**Hand-over after the visit to the device test lab**

The lab measures leakage of a few femtoamperes on wafers. It needs a guarded, single-needle DC probe holder for its micropositioners, supplied in a storage case with a lid. We expect 1,000 sets a year. The case will also serve our other holders.

**Holder**
- The positioner arm has a 1/8 inch bore (3.175 to 3.3 mm).
- Two coaxial cables with SSMC plugs, force and sense, are tied to the arm. Their outer conductors are driven at signal voltage.
- Needle blades are bought separately and changed without tools. The L-shaped ceramic blade has an arm 0.635 x 3.81 mm, 10.2 mm long, with the signal trace on one face and guard on the other. The trace wants 1 to 2 N of contact force. Tilt: 0.5 degrees at most.
- The needle tip hangs 8.6 mm below the holder and up to 10 mm ahead of it.
- Socket mouth 28 to 36 mm ahead of the arm; underside there 5 to 8 mm below the bore's axis.
- At most 7 mm wide, and 3 mm over the front 14 mm. At most 8 g.
- Signal to guard: 10^13 ohm and 500 V. Signal to chuck: 100 fF at most. Current: 1 A.
- Wafers run from -65 to +300 °C in dry air or nitrogen; gas round the holder reaches 225 °C.
- It is rinsed in isopropanol and baked.

**Case**
- Holds four holders with blades fitted, needles touching nothing, all visible when shut. Other holders stand up to 25 mm above their shank's axis.
- Shut, at most 80 x 115 x 70 mm.
- The lid opens 120 degrees or more, stays where it is left, and never tips the case on a level bench.
- One gloved thumb opens it, with under 12 N. No loose parts.

The maker is a small instrument firm with machining, sheet-metal and soldering benches. Its suppliers cover casting, plastics, rubber, ceramics, springs, plating, printing and standard hardware.

The designer's answer:

**What a femtoampere asks of the metalwork**

With 10 V across 10^13 ohm, 1 pA leaks, which swamps the measurement. If the metal round the signal follows it within 1 mV, the leak is 0.1 fA. So the whole body is guard, and the signal runs inside it, touching only ceramic, PTFE and gas. The body is live in use, at whatever voltage the lab sets. I therefore release the holder for 42 V at most, the usual limit for live metal within reach on such sources, and the shelf label says so. Above that it may be used only where an interlock, tried on the probe station, cuts signal and guard while hands can reach the holder or the arm, which the shank makes live too unless its bore is insulated. The switch and its wiring belong to the lab's source and station, not to this set.

The holder sits in gas at up to 225 °C, and its own loss adds a little, so I design for 230 °C. Mechanical loads are small: the cables are tied to the arm, and apart from the clamp on the shank the largest steady force is the 1 to 2 N on the blade.

**Two connectors within 7 mm**

The jacks could stand side by side or in line. Their nuts are 4.76 mm across flats, so side by side they need over 9.5 mm, and the limit is 7. In line, 6.35 mm apart, they fit on a body 6.35 mm square and 16.1 mm long.

A pocket from below leaves a 1.8 mm roof for the jacks. It is 4.2 mm wide, so their 4 mm hexagonal flanges cannot turn while the nuts are tightened. It stays open underneath, which lets the joints be soldered, rinsed and dried. A cover would shield the link wire better but trap flux. I estimate 20 fF from the open wire to the chuck, against 100 allowed.

The housing is free-cutting brass C360. Its shank is turned to 3.16 mm; 3 microns of nickel and 1.3 of gold bring it to 3.17, a slip fit in the smallest bore.

**A socket too deep to mill**

The blade needs a flat-sided passage over 10 mm deep and under 2 mm wide. Milled from the mouth, it would have corners of about 0.8 mm radius, and the blade's square edges would ride on them. So the nose is a separate piece of drawn brass C260 tube, 2.5 x 4.8 mm, broached to 1.68 x 3.86 mm. The 0.05 mm of height play over a 10.2 mm arm allows 0.28 degrees of tilt.

The nose's rear underside is milled away at 21 degrees until it is flush with the housing. It sits in a slot whose rounded corners stop and centre it. The mouth then lies 32.2 mm ahead of the housing's rear face, with its underside 6.4 mm below the shank's axis.

**Contact without a tool**

A clamping screw small enough for a 3 mm wide nose would need a driver, so a spring presses the trace and, with the same force, lays the guard face on the opposite wall. It is flat wire, 0.1 x 2 mm, with a fold at the mouth and an arch behind it. The fold leaves 0.94 mm for the 0.635 mm blade. At the crown the free gap is 0.30 mm, so the blade flattens the arch by 0.33.

As a beam of 8.4 mm span, the arch gives 0.9 N if the fold turns freely and 2.1 N if it is rigid. I expect about 1.5 N, at 600 to 700 MPa. Hard-rolled nickel alloy 625 bears that at 230 °C, where beryllium copper would relax.

The spring is soldered to an alumina plate 0.25 mm thick, whose edges run in grooves in the nose. Over 13 mm and 210 K, brass outgrows alumina by about 0.035 mm. So the plate is soldered to the wall only at its rear and slides elsewhere.

A 0.4 mm copper wire joins the spring to both jack tails. Force and sense meet there, which takes the cables' drop out of the reading.

**Solders in falling order**

Gold-germanium, at 356 °C, joins nose to housing and wire to spring. Lead-indium-silver, which melts at 300 to 310 °C, then makes the joints on the alumina and on the jack tails. Both stay solid at 230 °C.

**Holding four needles in the air**

Foam would hold the holders by their sides, with fitted needles close to it. A block that grips each shank uses the one feature made for gripping. The acetal mount has four 3.3 mm bores at 10.16 mm pitch, which leaves 1.7 mm between the 8.5 mm heads of the nylon thumb screws. A ledge under the bodies keeps them upright.

The mount stands on a raised shelf in the base. A needle tip 15 mm below the shank's axis then clears the floor by 11.7 mm. At 1,000 a year the mount is milled from bar, with the shank bores cut last so that tapping leaves no burr in them.

**A case that must neither tip nor drop its lid**

Base and lid are clear polycarbonate. Since the case serves several holders, moulds are justified; they ask for even walls and 1 degree of draft.

An open lid pulls the case over backwards, most strongly at about 158 degrees, with the lid's centre of mass level with the hinge. There the 27 g lid pulls with about 16 N mm about the rear feet (27 g x 60 mm). With the holder out, a 2.3 mm base wall resists with about 19. At 1.5 mm, like the lid, it would resist with 14 and tip.

Coiled spring pins are pressed into 2.00 mm holes. The base's ears grip 7.4 mm of each pin and the lid's knuckle 6, so the pin turns in the knuckle and brakes it. The lid's weight needs 13.6 N mm at most.

**A latch that a jolt cannot pull open**

A snap hook releases along the line in which the lid lifts, and lets go with a jerk. A slider moves across that line. The base's front rail lacks part of its upper half, and a lug on the lid fills the gap. An 18 mm polypropylene slider travels 16 mm to clasp both. A tongue over a sill in the rail keeps it on while the lid is open, and a pip clicks into the lug.

**Assembly**

1. Solder wire and spring, then spring and insulator.
2. Solder nose to housing. Fit the jacks from below and tighten their nuts.
3. Slide the contact set in from the mouth, wire first; the wire's joggle clears the nose's roof by only 0.03 mm. Solder its rear pad through the slope, with the housing and the front of the nose in a heat sink and a shim on the spring's crown, then the jack tails, and draw the shim out. Wash, bake and test.
4. Set the inserts in the base, stick on the shelf label and screw down the mount. Fit the holder and the thumb screws.
5. Snap on the slider, set the lid in place, press in the pins and stick on the labels.

**Check against the brief**

- Bore: met at the nominal size, 3.169 mm in 3.175. With only 0.006 mm to spare, the shank has a tight upper limit: 3.163 mm as turned, 3.172 as plated.
- SSMC plugs, blade change without tools: met.
- Contact force: 1.5 N expected, to be tested. Tilt: 0.28 degrees from the nominal play, 0.34 when hot; whether the tolerances of blade, passage and soldered nose fit into the rest of the 0.5 has still to be worked out.
- Mouth 32.2 mm ahead, underside 6.4 mm down: met.
- Width: met, 6.35 mm, and 2.5 over the front 16.1. Mass: met, about 5.6 g.
- 10^13 ohm and 100 fF: to be tested.
- 500 V: to be tested. With a blade in, the smallest air gap from wire to wall is 0.45 mm: 3 kV/mm x 0.45 x 293/503 gives 0.79 kV hot. Without a blade the crown's 0.30 mm gives 0.52 kV, almost no reserve.
- 1 A: to be tested. The bare spring has about 0.1 ohm, so it loses 0.1 W, and its drop stays in the sensed voltage.
- Temperature range: to be tested; the solders have about 70 K in hand.
- Rinsing and baking: to be tested. The pocket drains, but the 0.05 mm gap behind the insulator may hold liquid.
- Four holders, visible, needles free: met without the steel plate named below; the needles' room must be checked with it. Height above the shank's axis: met, 31 mm.
- Shut case: met, 70 x 103.5 x 62.1 mm, over hinges, thumb grip and label.
- Lid opening: met, 179 degrees. Tipping: met with the lid at rest, by the sum above. While the lid is being swung: missed. On the way back the pins' friction, 20 to 85 N mm against the base's 19, can lift the front unless the base is held. On the way forward it can lift the rear: raising the flat lid by its edge against 85 N mm takes 1.1 N, of which 0.82 N is left at the hinge after the lid's weight, and turns the base about its front feet with about 155 N mm (85 + 0.82 N x 85 mm). There the base resists with 21, and a steel plate filling all 11.7 mm under the needles would add less than 100. So before release the hinge needs a friction that scatters far less and stays just above the lid's 13.6 N mm, and the base a thinner steel plate to match, which makes the case heavier and takes room under the needles. Both have still to be worked out, for either direction, and the swing tested with the base free; the model below has neither yet.
- Lid staying put: to be tested; I estimate 20 to 85 N mm of pin friction.
- Latch: about 9 N expected, to be tested. No loose parts: missed, as a thumb screw comes out if it is turned back six to nine turns. Before release the mount needs a keeper over the screws' heads, which isn't in the model yet.

Two weak spots remain. The unlatched slider's drag may lie anywhere from nothing to 9 N with moulding scatter, so the pip's 0.1 mm pinch on the rail must be corrected in the mould after the first shots. And soldering the insulator's rear pad can remelt the spring's joint; the heat sink and the shim are there to keep it cool and in place, which has to be tried on the first holders.

design.py (build123d, millimetres) builds the pieces and their assembly, and ends with product, the parts list, where each made piece names the folder of its shop programs. Its other words: bodies: what moves as one, the first standing still; joins: how the copies of a body hold; joints: a tree, each at 0 in the pose drawn; after: joints that move first; holds_by: the pair that keeps a setting, or hand, or load; flexible: thin and springy; stops: copies that meet at the end of a range; order: each copy with the way it comes from, and how far; show: about six seconds of the product at work; comes_out: pulls right out; yearly: how many are made in a year; spec: the ratings, loads, sizes and flows of such a product; turn: leaves its place by turning.

FILE: design.py
"""Guarded DC wafer probe holder, clamped in the mount of its hinged storage case."""
from math import cos, radians, sin, sqrt, tan

from build123d import *


# Case
CASE_W, CASE_D, CASE_H, RIM_Z = 69, 83, 62, 31
CORNER_R, INNER_R, DRAFT = 2.3, 0.8, 1
BASE_WALL, LID_WALL = 2.3, 1.5  # the heavier base keeps the case upright at any opening
BEAD, BEAD_H = 0.5, 1.5
FOOT_D, FOOT_H, FOOT_IN = 4, 0.5, 5
SHELF_Y, SHELF_Z = 19.8, 24.3
LEG_T, LEG_X, LEG_END = 2, 33, 39
BOSS_D, BOSS_H, INSERT_D = 8, 7.5, 4  # for M3 heat-set inserts
HINGE_X, HINGE_Y, KNUCKLE_R, GUSSET_H = 19, 47, 2.5, 7.5
KNUCKLE_W, EAR_W, HINGE_PLAY = 6, 3.7, 0.3
PIN_D, PIN_L = 2, 14  # ears and knuckles are reamed alike, so that the pins press in both and their friction holds the lid
PIN_FREE_D, PIN_WALL = 2.08, 0.25
LID_OPEN, LID_FLAT = 51.5, 179  # opened flat, the lid lies on the bench
HINGE_W = KNUCKLE_W + 2 * (HINGE_PLAY + EAR_W)

# Latch
RAIL_L, RAIL_Y, RAIL_Z, RAIL_STEP = 34, -49, 20.2, -2.5
LIP_T, LIP_H, WEB_T, SHOULDER_Y, PAD_Y = 2, 4.5, 1.2, -45, -42
TAB_W, TAB_T, TAB_TOP, LUG_LEAD = 14, 1.8, 36.5, 0.4
LUG_PLAY, LATCH_PLAY = 0.4, 0.3
SLIDER_L, SLIDER_T, SLIDER_R = 18, 1.5, 0.7
GRIP_H, GRIP_T, GRIP_R, GRIP_TIP_R = 3.2, 2, 1.7, 1
HOOK_T, HOOK_H, HOOK_LAND, SHOE_W = 1.3, 0.9, 0.4, 0.9  # the jaws hook over the lips and run on them
PIP_H, PIP_L, PIP_RAMP, PINCH = 0.35, 2, 15, 0.1  # the upper jaw's pip drags on the rail, and clicks into the lug when latched
TOOTH_H, TOOTH_T, TOOTH_BACK, SWING = 2.1, 2, 0.9, 22  # the slider's stop, sloped so that it swings in
SILL, TONGUE_H = 1, 1  # the slider's tongue runs over a sill of the rail's lower half, which keeps it on while the lid is open
LATCH_TRAVEL, LUG_Z, JAW_L = RAIL_L - SLIDER_L, RAIL_Z + LUG_PLAY, LIP_T + LATCH_PLAY / 2 + HOOK_T
TRACK_Z = RAIL_Z + LIP_H - PIP_H + PINCH
SILL_Y, TRACK_Y = RAIL_Y - SILL / 2, RAIL_Y + SILL / 2

# Labels: width, height, corner radius
FILM = 0.1
LID_LABEL, WINDOW, WINDOW_Y = (62.5, 76.5, 1.5), (51, 49.5, 4), -3
MODEL_LABEL, MODEL_LABEL_Z = (32, 6.5, 1.5), 49
SHELF_LABEL, SHELF_LABEL_Z = (57, 17, 2), 13

# Mount
MOUNT_W, MOUNT_D, MOUNT_H, MOUNT_Y = 38, 11.5, 14, 17.5
LEDGE_D, LEDGE_H = 6, 1.8
PLACES, PLACE_PITCH = 4, 10.16
BORE_D, BORE_Z, BORE_CSK = 3.3, 5.3, 4.5
BORE_DEPTH = 7
DRILL_POINT = 118
THUMB_Y, THUMB_D, THUMB_PITCH, TAP_DRILL = 3.3, 3.5, 0.794, 2.7  # 6-32 UNC
TAP_DEPTH, TAP_DRILL_DEPTH = 8.2, 9.4  # the drill's point stops above the bore's floor, on which the shank lies
THUMB_L, KNURL_D, KNURL_H, CROWN_D, CROWN_H, IDLE_LIFT = 12.7, 8.5, 3.6, 7.2, 1.8, 2
KNURLS, KNURL_CUT, KNURL_CHAMFER, CROWN_R, DRIVE_W, DRIVE_DEPTH = 36, 0.2, 0.4, 0.6, 1, 1.2
CAP_KEY, CAP_SOCKET, END_CHAMFER = 2.5, 1.6, 0.3
CAP_Y, CAP_D, CAP_HEAD_D, CAP_HOLE, CBORE_D, CBORE_DEPTH = 7, 3, 5.5, 3.4, 6, 3.2
CAP_L, INSERT_L = 16, 5.7
PLACE_X = [(k - (PLACES - 1) / 2) * PLACE_PITCH for k in range(PLACES)]
CAP_X = [-PLACE_PITCH, PLACE_PITCH]

# Probe: from the housing's rear face and the shank's axis
BODY, BODY_L = 6.35, 16.1
SHANK_D, SHANK_L, SHANK_R, SHANK_CHAMFER = 3.16, 5.6, 0.4, 0.3  # plated, it slips into a positioner's 1/8 inch bore
POCKET_W, POCKET_L, POCKET_R, REAR_WALL, ROOF = 4.2, 12, 1.7, 0.8, 1.8  # the pocket keeps the jacks from turning
NOSE_W, NOSE_H, NOSE_L, NOSE_R, PASSAGE_W = 2.5, 4.8, 18.5, 0.2, 1.68
MOUTH_Y, NOSE_Z = -32.2, -4
BLADE_T, BLADE_H, BLADE_PLAY = 0.635, 3.81, 0.05  # the arm of a blade, 0.025 x 0.150 inch
SEAT_W, SEAT_H = 0.33, 4.2  # grooves in the nose's roof and floor hold the insulator's edges
SLOPE_ANGLE = 21  # the nose's rear underside
SOLDER_GAP, SLOT_R = 0.05, 1
JACK_Y, JACK_HOLE = (-3.6, -9.95), 3.6
JACK_D, JACK_PITCH, JACK_H, JACK_THREAD_H, BARREL_D = 3.5, 0.635, 7.6, 4.5, 2.5  # SSMC jack, 6-40 UNF
SLEEVE_D, MOUTH_DEPTH, CONTACT_D, CONTACT_H = 1.9, 2.5, 0.38, 6.8
FLANGE_AF, FLANGE_H, TAIL_D, TAIL_Z, TAIL_SLOT = 4, 0.8, 1, -2.6, 0.5
NUT_AF, NUT_H = 4.76, 1.3
INSULATOR_T, INSULATOR_H, INSULATOR_L = 0.25, 4.1, 13
SPRING_T, SPRING_W, SPRING_LEG, SPRING_IN = 0.1, 2, 11.8, 0.5
FOLD_R, FOLD, ARCH_R, ARCH, TOE_R, TOE = 0.15, 162, 13, 37.6, 1, 40
SPRING_PAD, WALL_PAD = (2.7, 6.7), (11.5, INSULATOR_L)  # the insulator's solder pads, from the mouth, as wide as the spring
WIRE_D, WIRE_R, WIRE_SLOPE, WIRE_LAP, WIRE_FOOT, WIRE_OVER, WIRE_Z = 0.4, 2, 9, 1.5, 3.2, 0.6, -3.4
POCKET_END = -REAR_WALL - POCKET_L
PASSAGE_H = BLADE_H + BLADE_PLAY
SLOT_W, SLOT_DEPTH = NOSE_W + 2 * SOLDER_GAP, BODY / 2 + NOSE_Z + NOSE_H / 2
SLOT_END = MOUTH_Y + NOSE_L + SLOT_R - sqrt(SLOT_R ** 2 - (SLOT_R - SOLDER_GAP) ** 2)
SLOPE_L = (NOSE_H - SLOT_DEPTH) / tan(radians(SLOPE_ANGLE))
INSULATOR_X = SOLDER_GAP - PASSAGE_W / 2
SPRING_X = INSULATOR_X + INSULATOR_T + SOLDER_GAP + SPRING_T / 2
SPRING_Y = MOUTH_Y + SPRING_IN + SPRING_T / 2 + FOLD_R + SPRING_LEG
WIRE_X, WIRE_Y = SPRING_X + (SPRING_T + WIRE_D) / 2, SPRING_Y - WIRE_LAP
WIRE_RISE = Vector(-WIRE_X, 0, TAIL_Z + TAIL_SLOT - WIRE_D / 2 - WIRE_Z)
WIRE_RAMP = (WIRE_RISE.length - 2 * WIRE_R * (1 - cos(radians(WIRE_SLOPE)))) / sin(radians(WIRE_SLOPE))
WIRE_RUN = JACK_Y[0] + WIRE_OVER - WIRE_Y - WIRE_FOOT - WIRE_RAMP * cos(radians(WIRE_SLOPE)) - 2 * WIRE_R * sin(radians(WIRE_SLOPE))

LEAN, POINT = tan(radians(DRAFT)), 0.5 / tan(radians(DRILL_POINT / 2))
UP, DOWN = (Align.CENTER, Align.CENTER, Align.MIN), (Align.CENTER, Align.CENTER, Align.MAX)


def block(x0, x1, y0, y1, z0, z1):
    """A block that narrows by the draft from z0 to z1."""
    with BuildPart() as part:
        with BuildSketch(Plane.XY.offset(z0)), Locations(((x0 + x1) / 2, (y0 + y1) / 2)):
            Rectangle(x1 - x0, y1 - y0)
        extrude(amount=abs(z1 - z0), taper=DRAFT)
        if z1 < z0:
            mirror(about=Plane.XY.offset(z0), mode=Mode.REPLACE)
    return part.part


def drilled(d, depth):
    """What a twist drill takes out, down from the origin."""
    with BuildPart() as part:
        with BuildSketch(Plane.XZ):
            Polygon((0, 1), (0, -depth - d * POINT), (d / 2, -depth), (d / 2, 1), align=None)
        revolve(axis=Axis.Z)
    return part.part


def tub(end_z, inset=0):
    """The drafted, rounded form of half the case from the rim to end_z, set in from its outside."""
    x, y = CASE_W / 2 - inset, CASE_D / 2 - inset
    with BuildPart() as part:
        add(block(-x, x, -y, y, RIM_Z, end_z + (inset if end_z < RIM_Z else -inset)))
        fillet([e for e in part.edges() if abs(e.center().Z - RIM_Z) > 1], INNER_R if inset else CORNER_R)
    return part.part


def shelf(inset=0):
    """The step at the rear of the base, set in from its top and its riser."""
    with BuildPart() as part:
        add(block(-CASE_W, CASE_W, SHELF_Y + inset, CASE_D, 0, SHELF_Z - inset))
        fillet(part.edges().group_by(Axis.Z)[-1].sort_by(Axis.Y)[0], INNER_R if inset else CORNER_R)
    return part.part


def bead(way):
    """The bead round the rim, above (1) or below (-1) the joint, before the room is cut."""
    with BuildPart() as part:
        with BuildSketch(Plane.XY.offset(RIM_Z)):
            RectangleRounded(CASE_W + 2 * BEAD, CASE_D + 2 * BEAD, CORNER_R + BEAD)
        extrude(amount=way * BEAD_H)
    return part.part


def knuckle(width, way):
    """A hinge knuckle on its gusset, which runs up (1) or down (-1) the rear wall."""
    root_y = CASE_D / 2 - LID_WALL / 2
    with BuildPart() as part:
        for end in (-1, 1):
            add(block(-width / 2, width / 2, 0, CASE_D, RIM_Z, RIM_Z + end * GUSSET_H))
        with BuildSketch(Plane.YZ):
            Polygon((root_y, RIM_Z), (HINGE_Y, RIM_Z), (root_y, RIM_Z + way * GUSSET_H), align=None)
            with Locations((HINGE_Y, RIM_Z)):
                Circle(KNUCKLE_R)
        extrude(amount=width, both=True, mode=Mode.INTERSECT)
    return part.part


def base_room():
    with BuildPart() as part:
        add(tub(FOOT_H, BASE_WALL))
        add(shelf(), mode=Mode.SUBTRACT)
    return part.part


def rail_bay():
    """The room over the rail, which widens up to the rim and breaks its bead."""
    half = RAIL_L / 2 + (RIM_Z - RAIL_Z) * LEAN
    return block(-half, half, RAIL_Y - LIP_H, (BASE_WALL - CASE_D) / 2, RIM_Z, RAIL_Z)


def make_base(pin_holes=True):
    end, wall_y, lip_y = RAIL_L / 2, BASE_WALL / 2 - CASE_D / 2, RAIL_Y + LIP_T
    with BuildPart() as part:
        add(bead(-1))
        add(rail_bay(), mode=Mode.SUBTRACT)
        add(tub(FOOT_H))
        add(shelf(BASE_WALL), mode=Mode.SUBTRACT)
        # Side walls run on under the shelf as legs; two pads are the front feet
        with GridLocations(2 * LEG_X, 0, 2, 1):
            add(block(-LEG_T / 2, LEG_T / 2, SHELF_Y + BASE_WALL / 2, LEG_END, SHELF_Z - BASE_WALL / 2, 0))
        with Locations((0, FOOT_IN - CASE_D / 2)), GridLocations(CASE_W - 2 * FOOT_IN, 0, 2, 1):
            Cylinder(FOOT_D / 2, FOOT_H, align=UP)
        # Bosses for the mount's inserts
        with Locations([(x, MOUNT_Y + CAP_Y, SHELF_Z) for x in CAP_X]):
            Cone(BOSS_D / 2, BOSS_D / 2 + BOSS_H * LEAN, BOSS_H, align=DOWN)
            Cylinder(INSERT_D / 2, BOSS_H, align=DOWN, mode=Mode.SUBTRACT)
        with GridLocations(2 * HINGE_X, 0, 2, 1), GridLocations(HINGE_W - EAR_W, 0, 2, 1):
            add(knuckle(EAR_W, -1))
        # Lower half of the rail; the webs that close its channel stop the slider
        add(block(-end, end, SILL_Y, wall_y, RAIL_Z, RAIL_Z - LIP_H))
        add(block(WEB_T - end, end - WEB_T, lip_y, -CASE_D / 2, RAIL_Z - LIP_H, RAIL_Z - LIP_T), mode=Mode.SUBTRACT)
        add(rail_bay() & block(-RAIL_L, RAIL_L, PAD_Y, 0, RAIL_Z, RIM_Z))
        # Upper half, on the right only: the lip, and a cored shoulder behind it
        add(block(RAIL_STEP, end, TRACK_Y, lip_y, RAIL_Z, TRACK_Z))
        add(block(RAIL_STEP, end, SHOULDER_Y, wall_y, RAIL_Z, RAIL_Z + LIP_H))
        add(block(RAIL_STEP + WEB_T, end - WEB_T, SHOULDER_Y + WEB_T, PAD_Y + LIP_H * LEAN, RAIL_Z + LIP_H, RAIL_Z), mode=Mode.SUBTRACT)
        add(base_room(), mode=Mode.SUBTRACT)
        if pin_holes:
            with Locations((0, HINGE_Y, RIM_Z)):
                Cylinder(PIN_D / 2, CASE_W, rotation=(0, 90, 0), mode=Mode.SUBTRACT)
    return part.part


def lug_gap():
    """The room behind the lid's lug, in which the base's front wall stands."""
    return block(-2 * CASE_W, 2 * CASE_W, PAD_Y - LUG_PLAY - (RIM_Z - LUG_Z) * LEAN, 0, LUG_Z, RIM_Z)


def pip(width):
    """The latch's detent: a flat between two ramps that rise from it, reaching forward from the origin."""
    foot = PIP_L / 2 + 2 * PIP_H / tan(radians(PIP_RAMP))
    with BuildPart() as part:
        with BuildSketch(Plane.XZ):
            Polygon((-PIP_L / 2, 0), (PIP_L / 2, 0), (foot, 2 * PIP_H), (-foot, 2 * PIP_H), align=None)
        extrude(amount=width)
    return part.part


def make_lid(pin_holes=True):
    x0, x1, tab_y = -RAIL_L / 2, TAB_W - RAIL_L / 2, PAD_Y - LUG_PLAY
    with BuildPart() as part:
        # The lug brings the rail's missing upper lip, with lead-ins for the slider and a notch for its pip
        add(block(x0, x1, TRACK_Y, RAIL_Y + LIP_T, LUG_Z, RAIL_Z + LIP_H))
        chamfer(part.faces().sort_by(Axis.X)[-1].edges().sort_by(Axis.Z)[1:], LUG_LEAD)
        with Locations((-LATCH_TRAVEL / 2, RAIL_Y + LIP_T, TRACK_Z)):
            add(pip(LIP_T), mode=Mode.SUBTRACT)
        add(block(x0, x1, RAIL_Y + LIP_T / 2, tab_y, LUG_Z, LUG_Z + LIP_T))
        add(block(x0, x1, tab_y - TAB_T, LID_WALL / 2 - CASE_D / 2, LUG_Z, TAB_TOP))
        add(lug_gap(), mode=Mode.SUBTRACT)
        add(tub(CASE_H))
        add(bead(1))
        with GridLocations(2 * HINGE_X, 0, 2, 1):
            add(knuckle(KNUCKLE_W, 1))
        add(tub(CASE_H, LID_WALL), mode=Mode.SUBTRACT)
        if pin_holes:
            with Locations((0, HINGE_Y, RIM_Z)):
                Cylinder(PIN_D / 2, CASE_W, rotation=(0, 90, 0), mode=Mode.SUBTRACT)
    return part.part


def slider_room(way):
    """Half of the slider's channel, which widens from the middle to the end."""
    play = LATCH_PLAY / 2 + SLIDER_L / 2 * LEAN
    return block(-LIP_H - play, LIP_H + play, -SILL / 2 - play, 2 * JAW_L, way * SLIDER_L / 2, 0).rotate(Axis.Y, 90)


def tongue(way):
    """Half of the rib inside the slider, which tapers from the middle to the end."""
    return block(-LUG_PLAY - TONGUE_H, -LUG_PLAY, -SILL, (SILL - LATCH_PLAY) / 2, 0, way * (SLIDER_L / 2 - WEB_T)).rotate(Axis.Y, 90)


def hook(way):
    """The hook behind the rail's lip, with a shoe that runs on the lip.
    The upper one (1) has a ramp to snap it on; the lower one (-1) is a tooth that runs between the rail's end webs."""
    y, tip, root, crest = JAW_L - HOOK_T, LIP_H - HOOK_H, LIP_H + HOOK_H, LIP_H - TOOTH_H
    back = y + TOOTH_BACK + TOOTH_T
    point = [(tip, y + HOOK_LAND)] if way > 0 else [(tip, back), (crest + TOOTH_T * tan(radians(SWING)), back), (crest, y + TOOTH_BACK)]
    with BuildPart() as part:
        with BuildSketch():
            Polygon((tip, y), (LIP_H, y), (LIP_H, y - SHOE_W), (root, y - 2 * SHOE_W), (root, JAW_L), (LIP_H, JAW_L), *point, align=None)
        extrude(amount=SLIDER_L / 2 - WEB_T, taper=DRAFT)
        mirror(about=Plane.XY)
    return part.part.rotate(Axis.Y, -90 * way)


def make_slider():
    """A springy channel with a thumb rib; its origin is the middle of the rail's face."""
    end, face, flare = SLIDER_L / 2, -LATCH_PLAY - SLIDER_T, SLIDER_L * LEAN
    with BuildPart() as part:
        with BuildSketch() as plan:
            Polygon((-end, JAW_L), (-end, face), (end - GRIP_T, face - flare), (end - GRIP_T, face - GRIP_H),
                    (end, face - GRIP_H), (end, JAW_L + flare), align=None)
            fillet(plan.vertices().sort_by_distance((end - GRIP_T, face))[0], GRIP_R)
            fillet(plan.vertices().sort_by_distance((end - GRIP_T, face - GRIP_H))[0], GRIP_TIP_R)
        extrude(amount=SLIDER_L, both=True)
        with BuildSketch(Plane.XZ):
            Trapezoid(2 * (LIP_H + SLIDER_T + end * LEAN), SLIDER_L, 90 - DRAFT, rotation=90)
        extrude(amount=SLIDER_L, both=True, mode=Mode.INTERSECT)
        lengthwise = part.edges().filter_by(Plane.YZ, reverse=True)
        fillet([e for e in lengthwise if e.center().Y < 0], SLIDER_R)
        add([slider_room(-1), slider_room(1)], mode=Mode.SUBTRACT)
        add([hook(1), hook(-1), tongue(1), tongue(-1)])
        with Locations((0, JAW_L - HOOK_T + HOOK_LAND, LIP_H - PIP_H)):
            add(pip(HOOK_LAND + SHOE_W))
    return part.part


def make_label(size):
    with BuildPart() as part:
        with BuildSketch():
            RectangleRounded(*size)
        extrude(amount=FILM)
    return part.part


def make_lid_label():
    with BuildPart() as part:
        add(make_label(LID_LABEL))
        with Locations((0, WINDOW_Y)):
            add(make_label(WINDOW), mode=Mode.SUBTRACT)
    return part.part


def make_mount():
    """The origin is under the middle of the face that the probes stand against."""
    with BuildPart() as part:
        Box(MOUNT_W, MOUNT_D, MOUNT_H, align=(Align.CENTER, Align.MIN, Align.MIN))
        Box(MOUNT_W, LEDGE_D, LEDGE_H, align=(Align.CENTER, Align.MAX, Align.MIN))
        with Locations([Location((x, 0, BORE_Z), (90, 0, 0)) for x in PLACE_X]):
            add(drilled(BORE_D, BORE_DEPTH), mode=Mode.SUBTRACT)
            add(drilled(BORE_CSK, 0), mode=Mode.SUBTRACT)
        with Locations([(x, THUMB_Y, MOUNT_H) for x in PLACE_X]):
            add(drilled(TAP_DRILL, TAP_DRILL_DEPTH), mode=Mode.SUBTRACT)
            Hole(THUMB_D / 2, TAP_DEPTH)
        with Locations([(x, CAP_Y, MOUNT_H) for x in CAP_X]):
            CounterBoreHole(CAP_HOLE / 2, CBORE_D / 2, CBORE_DEPTH)
    return part.part


def make_housing():
    """Pocket and slope are open below, to be soldered, washed and dried; the wire's 20 fF to the chuck are within the 100 allowed."""
    with BuildPart() as part:
        Box(BODY, BODY_L, BODY, align=(Align.CENTER, Align.MAX, Align.CENTER))
        with BuildSketch(Plane.XZ):
            Circle(SHANK_D / 2)
        extrude(amount=-SHANK_L)
        fillet(part.edges().filter_by(GeomType.CIRCLE).sort_by(Axis.Y)[0], SHANK_R)
        chamfer(part.edges().sort_by(Axis.Y)[-1], SHANK_CHAMFER)
        with BuildSketch(Plane.XY.offset(-BODY / 2)), Locations((0, POCKET_END + POCKET_L / 2)):
            RectangleRounded(POCKET_W, POCKET_L, POCKET_R)
        extrude(amount=BODY - ROOF, mode=Mode.SUBTRACT)
        # The slot narrows to a throat for the wire; its shoulders stop and centre the nose
        with BuildSketch(Plane.XY.offset(-BODY / 2)), Locations((0, SLOT_END)):
            RectangleRounded(SLOT_W, BODY, SLOT_R, align=(Align.CENTER, Align.MAX))
            Rectangle(2 * SLOT_R, 2 * SLOT_R)
        extrude(amount=SLOT_DEPTH, mode=Mode.SUBTRACT)
        with Locations([(0, y, BODY / 2) for y in JACK_Y]):
            Hole(JACK_HOLE / 2)
    return part.part


def make_nose():
    """The blade socket, from the middle of its mouth. Blades are sold apart.
    Roof and floor guide the arm of the L-shaped blade, and its leg stops against the floor's end."""
    with BuildPart() as part:
        with BuildSketch(Plane.YZ):
            Polygon((0, NOSE_H / 2), (0, -NOSE_H / 2), (NOSE_L - SLOPE_L, -NOSE_H / 2),
                    (NOSE_L, NOSE_H / 2 - SLOT_DEPTH), (NOSE_L, NOSE_H / 2), align=None)
        extrude(amount=NOSE_W, both=True)
        with BuildSketch(Plane.XZ):
            RectangleRounded(NOSE_W, NOSE_H, NOSE_R)
            Rectangle(PASSAGE_W, PASSAGE_H, mode=Mode.SUBTRACT)
            with Locations(((SEAT_W - PASSAGE_W) / 2, 0)):
                Rectangle(SEAT_W, SEAT_H, mode=Mode.SUBTRACT)
        extrude(amount=-NOSE_L, mode=Mode.INTERSECT)
    return part.part


def make_insulator():
    """Its rear corner follows the nose's slope, so that no ceramic stands out."""
    half, crop = INSULATOR_H / 2, INSULATOR_L - NOSE_L + SLOPE_L - (NOSE_H - INSULATOR_H) / 2 / tan(radians(SLOPE_ANGLE))
    with BuildPart() as part:
        with BuildSketch(Plane.YZ):
            Polygon((0, half), (0, -half), (INSULATOR_L - crop, -half), (INSULATOR_L, crop * tan(radians(SLOPE_ANGLE)) - half),
                    (INSULATOR_L, half), align=None)
        extrude(amount=INSULATOR_T)
    return part.part


def make_contact_spring():
    """Flat wire, drawn free: a leg, a fold inside the mouth, an arch, and a toe that slides on the leg.
    The fold, left free of solder, leaves 0.94 for the blade, whose face flattens the arch by 0.3, with about 1.5 N and 600 MPa."""
    with BuildPart() as part:
        with BuildLine():
            leg = Line((0, 0), (0, -SPRING_LEG))
            fold = JernArc(leg @ 1, leg % 1, FOLD_R, FOLD)
            arch = JernArc(fold @ 1, fold % 1, ARCH_R, ARCH)
            JernArc(arch @ 1, arch % 1, TOE_R, -TOE)
        with BuildSketch(Plane.XZ):
            Rectangle(SPRING_T, SPRING_W)
        sweep()
    return part.part


def make_link_wire():
    """From the spring's leg up into the slotted tails of both jacks, clear of the guard all the way."""
    with BuildPart() as part:
        with BuildLine():
            foot = Line((0, 0), (0, WIRE_FOOT))
            rise = JernArc(foot @ 1, foot % 1, WIRE_R, -WIRE_SLOPE)
            ramp = Line(rise @ 1, rise @ 1 + (rise % 1) * WIRE_RAMP)
            level = JernArc(ramp @ 1, ramp % 1, WIRE_R, WIRE_SLOPE)
            Line(level @ 1, level @ 1 + (0, WIRE_RUN))
        with BuildSketch(Plane.XZ):
            Circle(WIRE_D / 2)
        sweep()
    return part.part


def make_jack():
    """Bought SSMC bulkhead jack; the origin is on the roof of the housing."""
    with BuildPart() as part:
        Cylinder(BARREL_D / 2, JACK_H, align=UP)
        with Locations((0, 0, JACK_H)):
            Cylinder(SLEEVE_D / 2, MOUTH_DEPTH, align=DOWN, mode=Mode.SUBTRACT)
        Cylinder(CONTACT_D / 2, CONTACT_H, align=UP)
        with Locations((0, 0, -ROOF)):
            Cylinder(JACK_D / 2, ROOF + JACK_THREAD_H, align=UP)
            Cylinder(SLEEVE_D / 2, 2 * FLANGE_H, align=DOWN)
        with BuildSketch(Plane.XY.offset(-ROOF)):
            RegularPolygon(FLANGE_AF / 2, 6, major_radius=False, rotation=30)
        extrude(amount=-FLANGE_H)
        Cylinder(TAIL_D / 2, BODY / 2 - TAIL_Z, align=DOWN)
        with Locations((0, 0, TAIL_Z - BODY / 2)):
            Box(TAIL_SLOT, JACK_D, TAIL_SLOT, align=UP, mode=Mode.SUBTRACT)
    return part.part


def make_jack_nut():
    with BuildPart() as part:
        with BuildSketch():
            RegularPolygon(NUT_AF / 2, 6, major_radius=False, rotation=30)
            Circle(JACK_D / 2, mode=Mode.SUBTRACT)
        extrude(amount=NUT_H)
    return part.part


def make_thumb_screw():
    with BuildPart() as part:
        Cylinder(KNURL_D / 2, KNURL_H, align=UP)
        chamfer(part.edges().filter_by(GeomType.CIRCLE), KNURL_CHAMFER)
        with BuildSketch(), PolarLocations(KNURL_D / 2, KNURLS):
            Rectangle(KNURL_CUT, KNURL_CUT, rotation=45)
        extrude(amount=KNURL_H, mode=Mode.SUBTRACT)
        Cylinder(CROWN_D / 2, KNURL_H + CROWN_H, align=UP)
        fillet(part.edges().sort_by(Axis.Z)[-1], CROWN_R)
        with Locations((0, 0, KNURL_H + CROWN_H)):
            Box(KNURL_D, DRIVE_W, DRIVE_DEPTH, align=DOWN, mode=Mode.SUBTRACT)
        Cylinder(THUMB_D / 2, THUMB_L, align=DOWN)
        chamfer(part.edges().sort_by(Axis.Z)[0], END_CHAMFER)
    return part.part


def make_cap_screw():
    with BuildPart() as part:
        Cylinder(CAP_HEAD_D / 2, CAP_D, align=UP)
        Cylinder(CAP_D / 2, CAP_L, align=DOWN)
        chamfer([part.edges().sort_by(Axis.Z)[k] for k in (0, -1)], END_CHAMFER)
        with BuildSketch(Plane.XY.offset(CAP_D)):
            RegularPolygon(CAP_KEY / 2, 6, major_radius=False)
        extrude(amount=-CAP_SOCKET, mode=Mode.SUBTRACT)
    return part.part


def make_insert():
    with BuildPart() as part:
        Cylinder(INSERT_D / 2, INSERT_L, align=DOWN)
        Hole(CAP_D / 2)
    return part.part


def make_hinge_pin():
    with BuildPart() as part:
        Cylinder(PIN_FREE_D / 2, PIN_L, align=UP)
        chamfer(part.edges().filter_by(GeomType.CIRCLE), PIN_WALL / 2)
        Hole(PIN_FREE_D / 2 - PIN_WALL)
    return part.part


# The shank lies on the floor of the second bore, under the tip of its thumb screw
PROBE = Vector(PLACE_X[1], MOUNT_Y, SHELF_Z + BORE_Z - (BORE_D - SHANK_D) / 2)
JACKS = [PROBE + (0, y, BODY / 2) for y in JACK_Y]
THUMBS = [(x, MOUNT_Y + THUMB_Y, PROBE.Z + SHANK_D / 2 + THUMB_L + (0 if x == PROBE.X else IDLE_LIFT)) for x in PLACE_X]
SCREW_DEG = 360 / THUMB_PITCH
SCREW_OUT = (MOUNT_H - BORE_Z) * SCREW_DEG
SCREW_IN = (SHELF_Z + MOUNT_H - TAP_DEPTH + THUMB_L - THUMBS[0][2]) * SCREW_DEG  # an idle screw, to the end of its thread
SLOT_TURNS = (5, 70, 5, 20)
HINGE, SLIDER = Vector(0, HINGE_Y, RIM_Z), Vector(LATCH_TRAVEL / 2, RAIL_Y, RAIL_Z)

if __name__ == "__main__":
    lid, probe = Location(HINGE, (-LID_OPEN, 0, 0)) * Pos(-HINGE), Pos(PROBE)
    lid_front = Location((0, (MODEL_LABEL_Z - RIM_Z) * LEAN - CASE_D / 2, MODEL_LABEL_Z), (90 - DRAFT, 0, 0))
    riser = Location((0, SHELF_Y + SHELF_LABEL_Z * LEAN, SHELF_LABEL_Z), (90 - DRAFT, 0, 0))
    pin, insert, cap_screw, thumb_screw = make_hinge_pin(), make_insert(), make_cap_screw(), make_thumb_screw()
    jack, jack_nut = make_jack(), make_jack_nut()
    assembly = Compound(children=[
        Location() * make_base(),  # Base-1
        lid * make_lid(),  # Lid-1
        *[Location((x - PIN_L / 2, HINGE_Y, RIM_Z), (0, 90, 0)) * pin for x in (-HINGE_X, HINGE_X)],  # Hinge pin
        Pos(SLIDER) * make_slider(),  # Slider-1
        lid * Pos(0, 0, CASE_H) * make_lid_label(),  # Lid label-1
        lid * lid_front * make_label(MODEL_LABEL),  # Model label-1
        riser * make_label(SHELF_LABEL),  # Shelf label-1
        *[Pos(x, MOUNT_Y + CAP_Y, SHELF_Z) * insert for x in CAP_X],  # Insert
        Pos(0, MOUNT_Y, SHELF_Z) * make_mount(),  # Mount-1
        *[Pos(x, MOUNT_Y + CAP_Y, SHELF_Z + MOUNT_H - CBORE_DEPTH) * cap_screw for x in CAP_X],  # Cap screw
        *[Location(at, (0, 0, turn)) * thumb_screw for at, turn in zip(THUMBS, SLOT_TURNS)],  # Thumb screw
        probe * make_housing(),  # Housing-1
        probe * Pos(0, MOUTH_Y, NOSE_Z) * make_nose(),  # Nose-1
        probe * Pos(INSULATOR_X, MOUTH_Y, NOSE_Z) * make_insulator(),  # Insulator-1
        probe * Pos(SPRING_X, SPRING_Y, NOSE_Z) * make_contact_spring(),  # Contact spring-1
        probe * Location((WIRE_X, WIRE_Y, WIRE_Z), (0, -WIRE_RISE.get_angle(Vector(1, 0, 0)), 0)) * make_link_wire(),  # Link wire-1
        *[Pos(at) * jack for at in JACKS],  # Jack
        *[Pos(at) * jack_nut for at in JACKS],  # Jack nut
    ])


def copies(name, count=2):
    return [f"{name}-{k + 1}" for k in range(count)]


def thread(male, d, pitch, z0, z1):
    return [{"male": male, "d": d, "pitch": pitch, "from": [0, 0, z0], "to": [0, 0, z1]}]


product = {
    "name": "Guarded DC probe for a micropositioner, in its storage case",
    "yearly": 1000,
    "pieces": {
        "Base": {"folder": "base", "material": "PC", "finish": "clear"},
        "Lid": {"folder": "lid", "material": "PC", "finish": "clear"},
        "Slider": {"folder": "slider", "material": "PP", "finish": "#ecebe4 plastic", "flexible": True},
        "Lid label": {"folder": "lid_label", "material": "polyester film", "finish": "#c9cbc0 plastic"},
        "Model label": {"folder": "model_label", "material": "polyester film", "finish": "white plastic"},
        "Shelf label": {"folder": "shelf_label", "material": "polyester film", "finish": "white plastic"},
        "Mount": {"folder": "mount", "material": "acetal (POM)", "finish": "black plastic",
                  "threads": [{"male": False, "d": THUMB_D, "pitch": THUMB_PITCH, "from": [x, THUMB_Y, MOUNT_H],
                               "to": [x, THUMB_Y, MOUNT_H - TAP_DEPTH]} for x in PLACE_X]},
        "Housing": {"folder": "housing", "material": "brass C360", "finish": "gold"},
        "Nose": {"folder": "nose", "material": "brass C260", "finish": "gold"},
        "Insulator": {"folder": "insulator", "material": "ceramic Al2O3", "finish": "white ceramic"},
        "Contact spring": {"folder": "contact_spring", "material": "nickel alloy 625", "finish": "gold", "flexible": True},
        "Link wire": {"folder": "link_wire", "material": "copper", "finish": "gold"},
        # The shell is the guard; centre contact and tail, insulated from it by PTFE, are the signal. Drawn as one solid
        "Jack": {"bought": "SSMC bulkhead jack 50 ohm, slotted solder tail", "material": "brass C360", "finish": "gold", "grams": 0.5,
                 "threads": thread(True, JACK_D, JACK_PITCH, -ROOF, JACK_THREAD_H)},
        "Jack nut": {"bought": "panel nut 6-40 UNF, 3/16 inch hexagon", "material": "brass C360", "finish": "gold", "grams": 0.1,
                     "threads": thread(False, JACK_D, JACK_PITCH, 0, NUT_H)},
        "Thumb screw": {"bought": "nylon thumb screw 6-32 x 1/2, knurled and slotted", "material": "PA6", "finish": "black plastic",
                        "grams": 0.5, "threads": thread(True, THUMB_D, THUMB_PITCH, 0, -THUMB_L)},
        "Cap screw": {"bought": f"ISO4762 M{CAP_D}x{CAP_L}", "finish": "stainless steel"},
        "Insert": {"bought": f"INSERT M{CAP_D}x{INSERT_L}"},
        "Hinge pin": {"bought": f"coiled spring pin, light duty, ISO 8751 {PIN_D} x {PIN_L}", "material": "stainless spring steel 301",
                      "finish": "stainless steel", "grams": 0.15, "flexible": True},
    },
    "bodies": {
        "case": ["Base-1"],
        "lid": ["Lid-1", "Lid label-1", "Model label-1"],
        "slider": ["Slider-1"],
        "probe": ["Housing-1", "Nose-1", "Insulator-1", "Contact spring-1", "Link wire-1", *copies("Jack"), *copies("Jack nut")],
        **{f"screw {k + 1}": [name] for k, name in enumerate(copies("Thumb screw", PLACES))},
    },
    "joins": [
        *[[name, "Base-1", "press"] for name in copies("Hinge pin")],
        *[[name, "Base-1", "press"] for name in copies("Insert")],  # knurled and set with heat
        ["Lid label-1", "Lid-1", "glue"], ["Model label-1", "Lid-1", "glue"], ["Shelf label-1", "Base-1", "glue"],
        # Gold-germanium (356 C) on plated faces, in jigs and before the jacks are in; the brass keeps its temper
        ["Nose-1", "Housing-1", "solder"], ["Link wire-1", "Contact spring-1", "solder"],
        # Both pads of the thin ceramic take ductile lead-indium-silver (310 C), which gives as the metals grow. The wall's pad is fed
        # through the slope, with the housing in a heat sink and a shim on the spring's crown; the rest of the plate slides in its grooves
        ["Contact spring-1", "Insulator-1", "solder"], ["Insulator-1", "Nose-1", "solder"],
        *[["Link wire-1", name, "solder"] for name in copies("Jack")],  # the same solder; a mated plug holds and cools the centre contact
    ],
    "joints": [
        {"name": "lid", "type": "hinge", "on": "case", "moves": "lid", "at": HINGE, "axis": [-1, 0, 0],
         "range": [-LID_OPEN, LID_FLAT - LID_OPEN], "holds_by": ["Hinge pin-1", "Lid-1"]},  # both pins hold it alike
        {"name": "latch", "type": "slide", "on": "case", "moves": "slider", "at": SLIDER, "axis": [-1, 0, 0],
         "range": [0, LATCH_TRAVEL], "after": {"lid": -LID_OPEN}, "holds_by": ["Slider-1", "Base-1"]},  # latched, the lug's notch holds it
        *[{"name": f"screw {k + 1}", "type": "screw", "on": "case", "moves": f"screw {k + 1}", "at": at, "axis": [0, 0, 1], "pitch": THUMB_PITCH,
           "range": [0 if at[0] == PROBE.X else SCREW_IN, SCREW_OUT], "comes_out": True} for k, at in enumerate(THUMBS)],
        # Unclamped, the probe can also roll a little on the ledge; clear of the bore it is lifted out by hand
        {"name": "probe", "type": "slide", "on": "case", "moves": "probe", "at": PROBE, "axis": [0, -1, 0], "range": [0, 2 * SHANK_L],
         "after": {"screw 2": 360}, "comes_out": True, "holds_by": ["Thumb screw-2", "Housing-1"]},
    ],
    "stops": [
        {"joint": "lid", "at": -LID_OPEN, "between": ["Lid-1", "Base-1"]},
        *[{"joint": "latch", "at": at, "between": ["Slider-1", "Base-1"]} for at in (0, LATCH_TRAVEL)],
        {"joint": "screw 2", "at": 0, "between": ["Thumb screw-2", "Housing-1"]},
        {"joint": "probe", "at": 0, "between": ["Housing-1", "Mount-1"]},
    ],
    "order": [
        {"group": "contact", "steps": [
            {"put": ["Contact spring-1"]},
            {"put": ["Link wire-1"], "from": [1, 0, 0], "travel": 5},
            {"put": ["Insulator-1"], "from": [-1, 0, 0], "travel": 5}]},
        {"group": "holder", "steps": [
            {"put": ["Housing-1"]},
            {"put": ["Nose-1"], "from": [0, 0, -1], "travel": 5},
            {"put": copies("Jack"), "from": [0, 0, -1], "travel": 20},
            {"put": copies("Jack nut"), "from": [0, 0, 1], "travel": 10},
            {"put": ["@contact"], "from": [0, -1, 0], "travel": 35}]},
        {"put": ["Base-1"]},
        {"put": copies("Insert"), "from": [0, 0, 1], "travel": 15},
        {"put": ["Shelf label-1"], "path": [[0, -5, 0], [0, 0, 30]]},
        {"put": ["Mount-1"], "from": [0, 0, 1], "travel": 15},
        {"put": copies("Cap screw"), "from": [0, 0, 1], "travel": 25},
        {"put": ["@holder"], "path": [[0, -2 * SHANK_L, 0], [0, 0, 20]]},
        {"put": copies("Thumb screw", PLACES), "from": [0, 0, 1], "travel": 15},
        {"put": ["Slider-1"], "from": [0, 0, -1], "travel": 11,  # hooked under the rail, then swung up until it snaps on
         "turn": {"at": SLIDER + (0, LIP_T, -LIP_H), "axis": [1, 0, 0], "angle": SWING}},
        {"put": ["Lid-1"], "from": [0, 1, 1], "travel": 40},
        {"put": ["Hinge pin-1"], "from": [-1, 0, 0], "travel": 25},
        {"put": ["Hinge pin-2"], "from": [1, 0, 0], "travel": 25},
        {"put": ["Lid label-1", "Model label-1"], "from": [0, 0, 1], "travel": 20},
    ],
    "show": [
        {"move": {"screw 2": 720}, "seconds": 0.8}, {"move": {"probe": 2 * SHANK_L}, "seconds": 0.7},
        {"move": {"probe": 0}, "seconds": 0.7}, {"move": {"screw 2": 0}, "seconds": 0.7},
        {"move": {"lid": -LID_OPEN}, "seconds": 1}, {"move": {"latch": LATCH_TRAVEL}, "seconds": 0.7},
        {"move": {"latch": 0}, "seconds": 0.6}, {"move": {"lid": 0}, "seconds": 1},
    ],
    "spec": {
        "mates": [["Housing-1", "positioner shank 3.175", PROBE, [0, 1, 0]],
                  *[[name, "SSMC jack", at + (0, 0, JACK_H), [0, 0, 1]] for name, at in zip(copies("Jack"), JACKS)],
                  ["Nose-1", f"blade socket {BLADE_T} x {BLADE_H}", PROBE + (0, MOUTH_Y, NOSE_Z), [0, -1, 0]]],
        "range_c": [-65, 300],  # of the wafer; the gilt holder, 8.6 above it, stays under 230 C even if its arm takes no heat; the case stays on the bench
        "grams": 85,  # with the case
    },
}
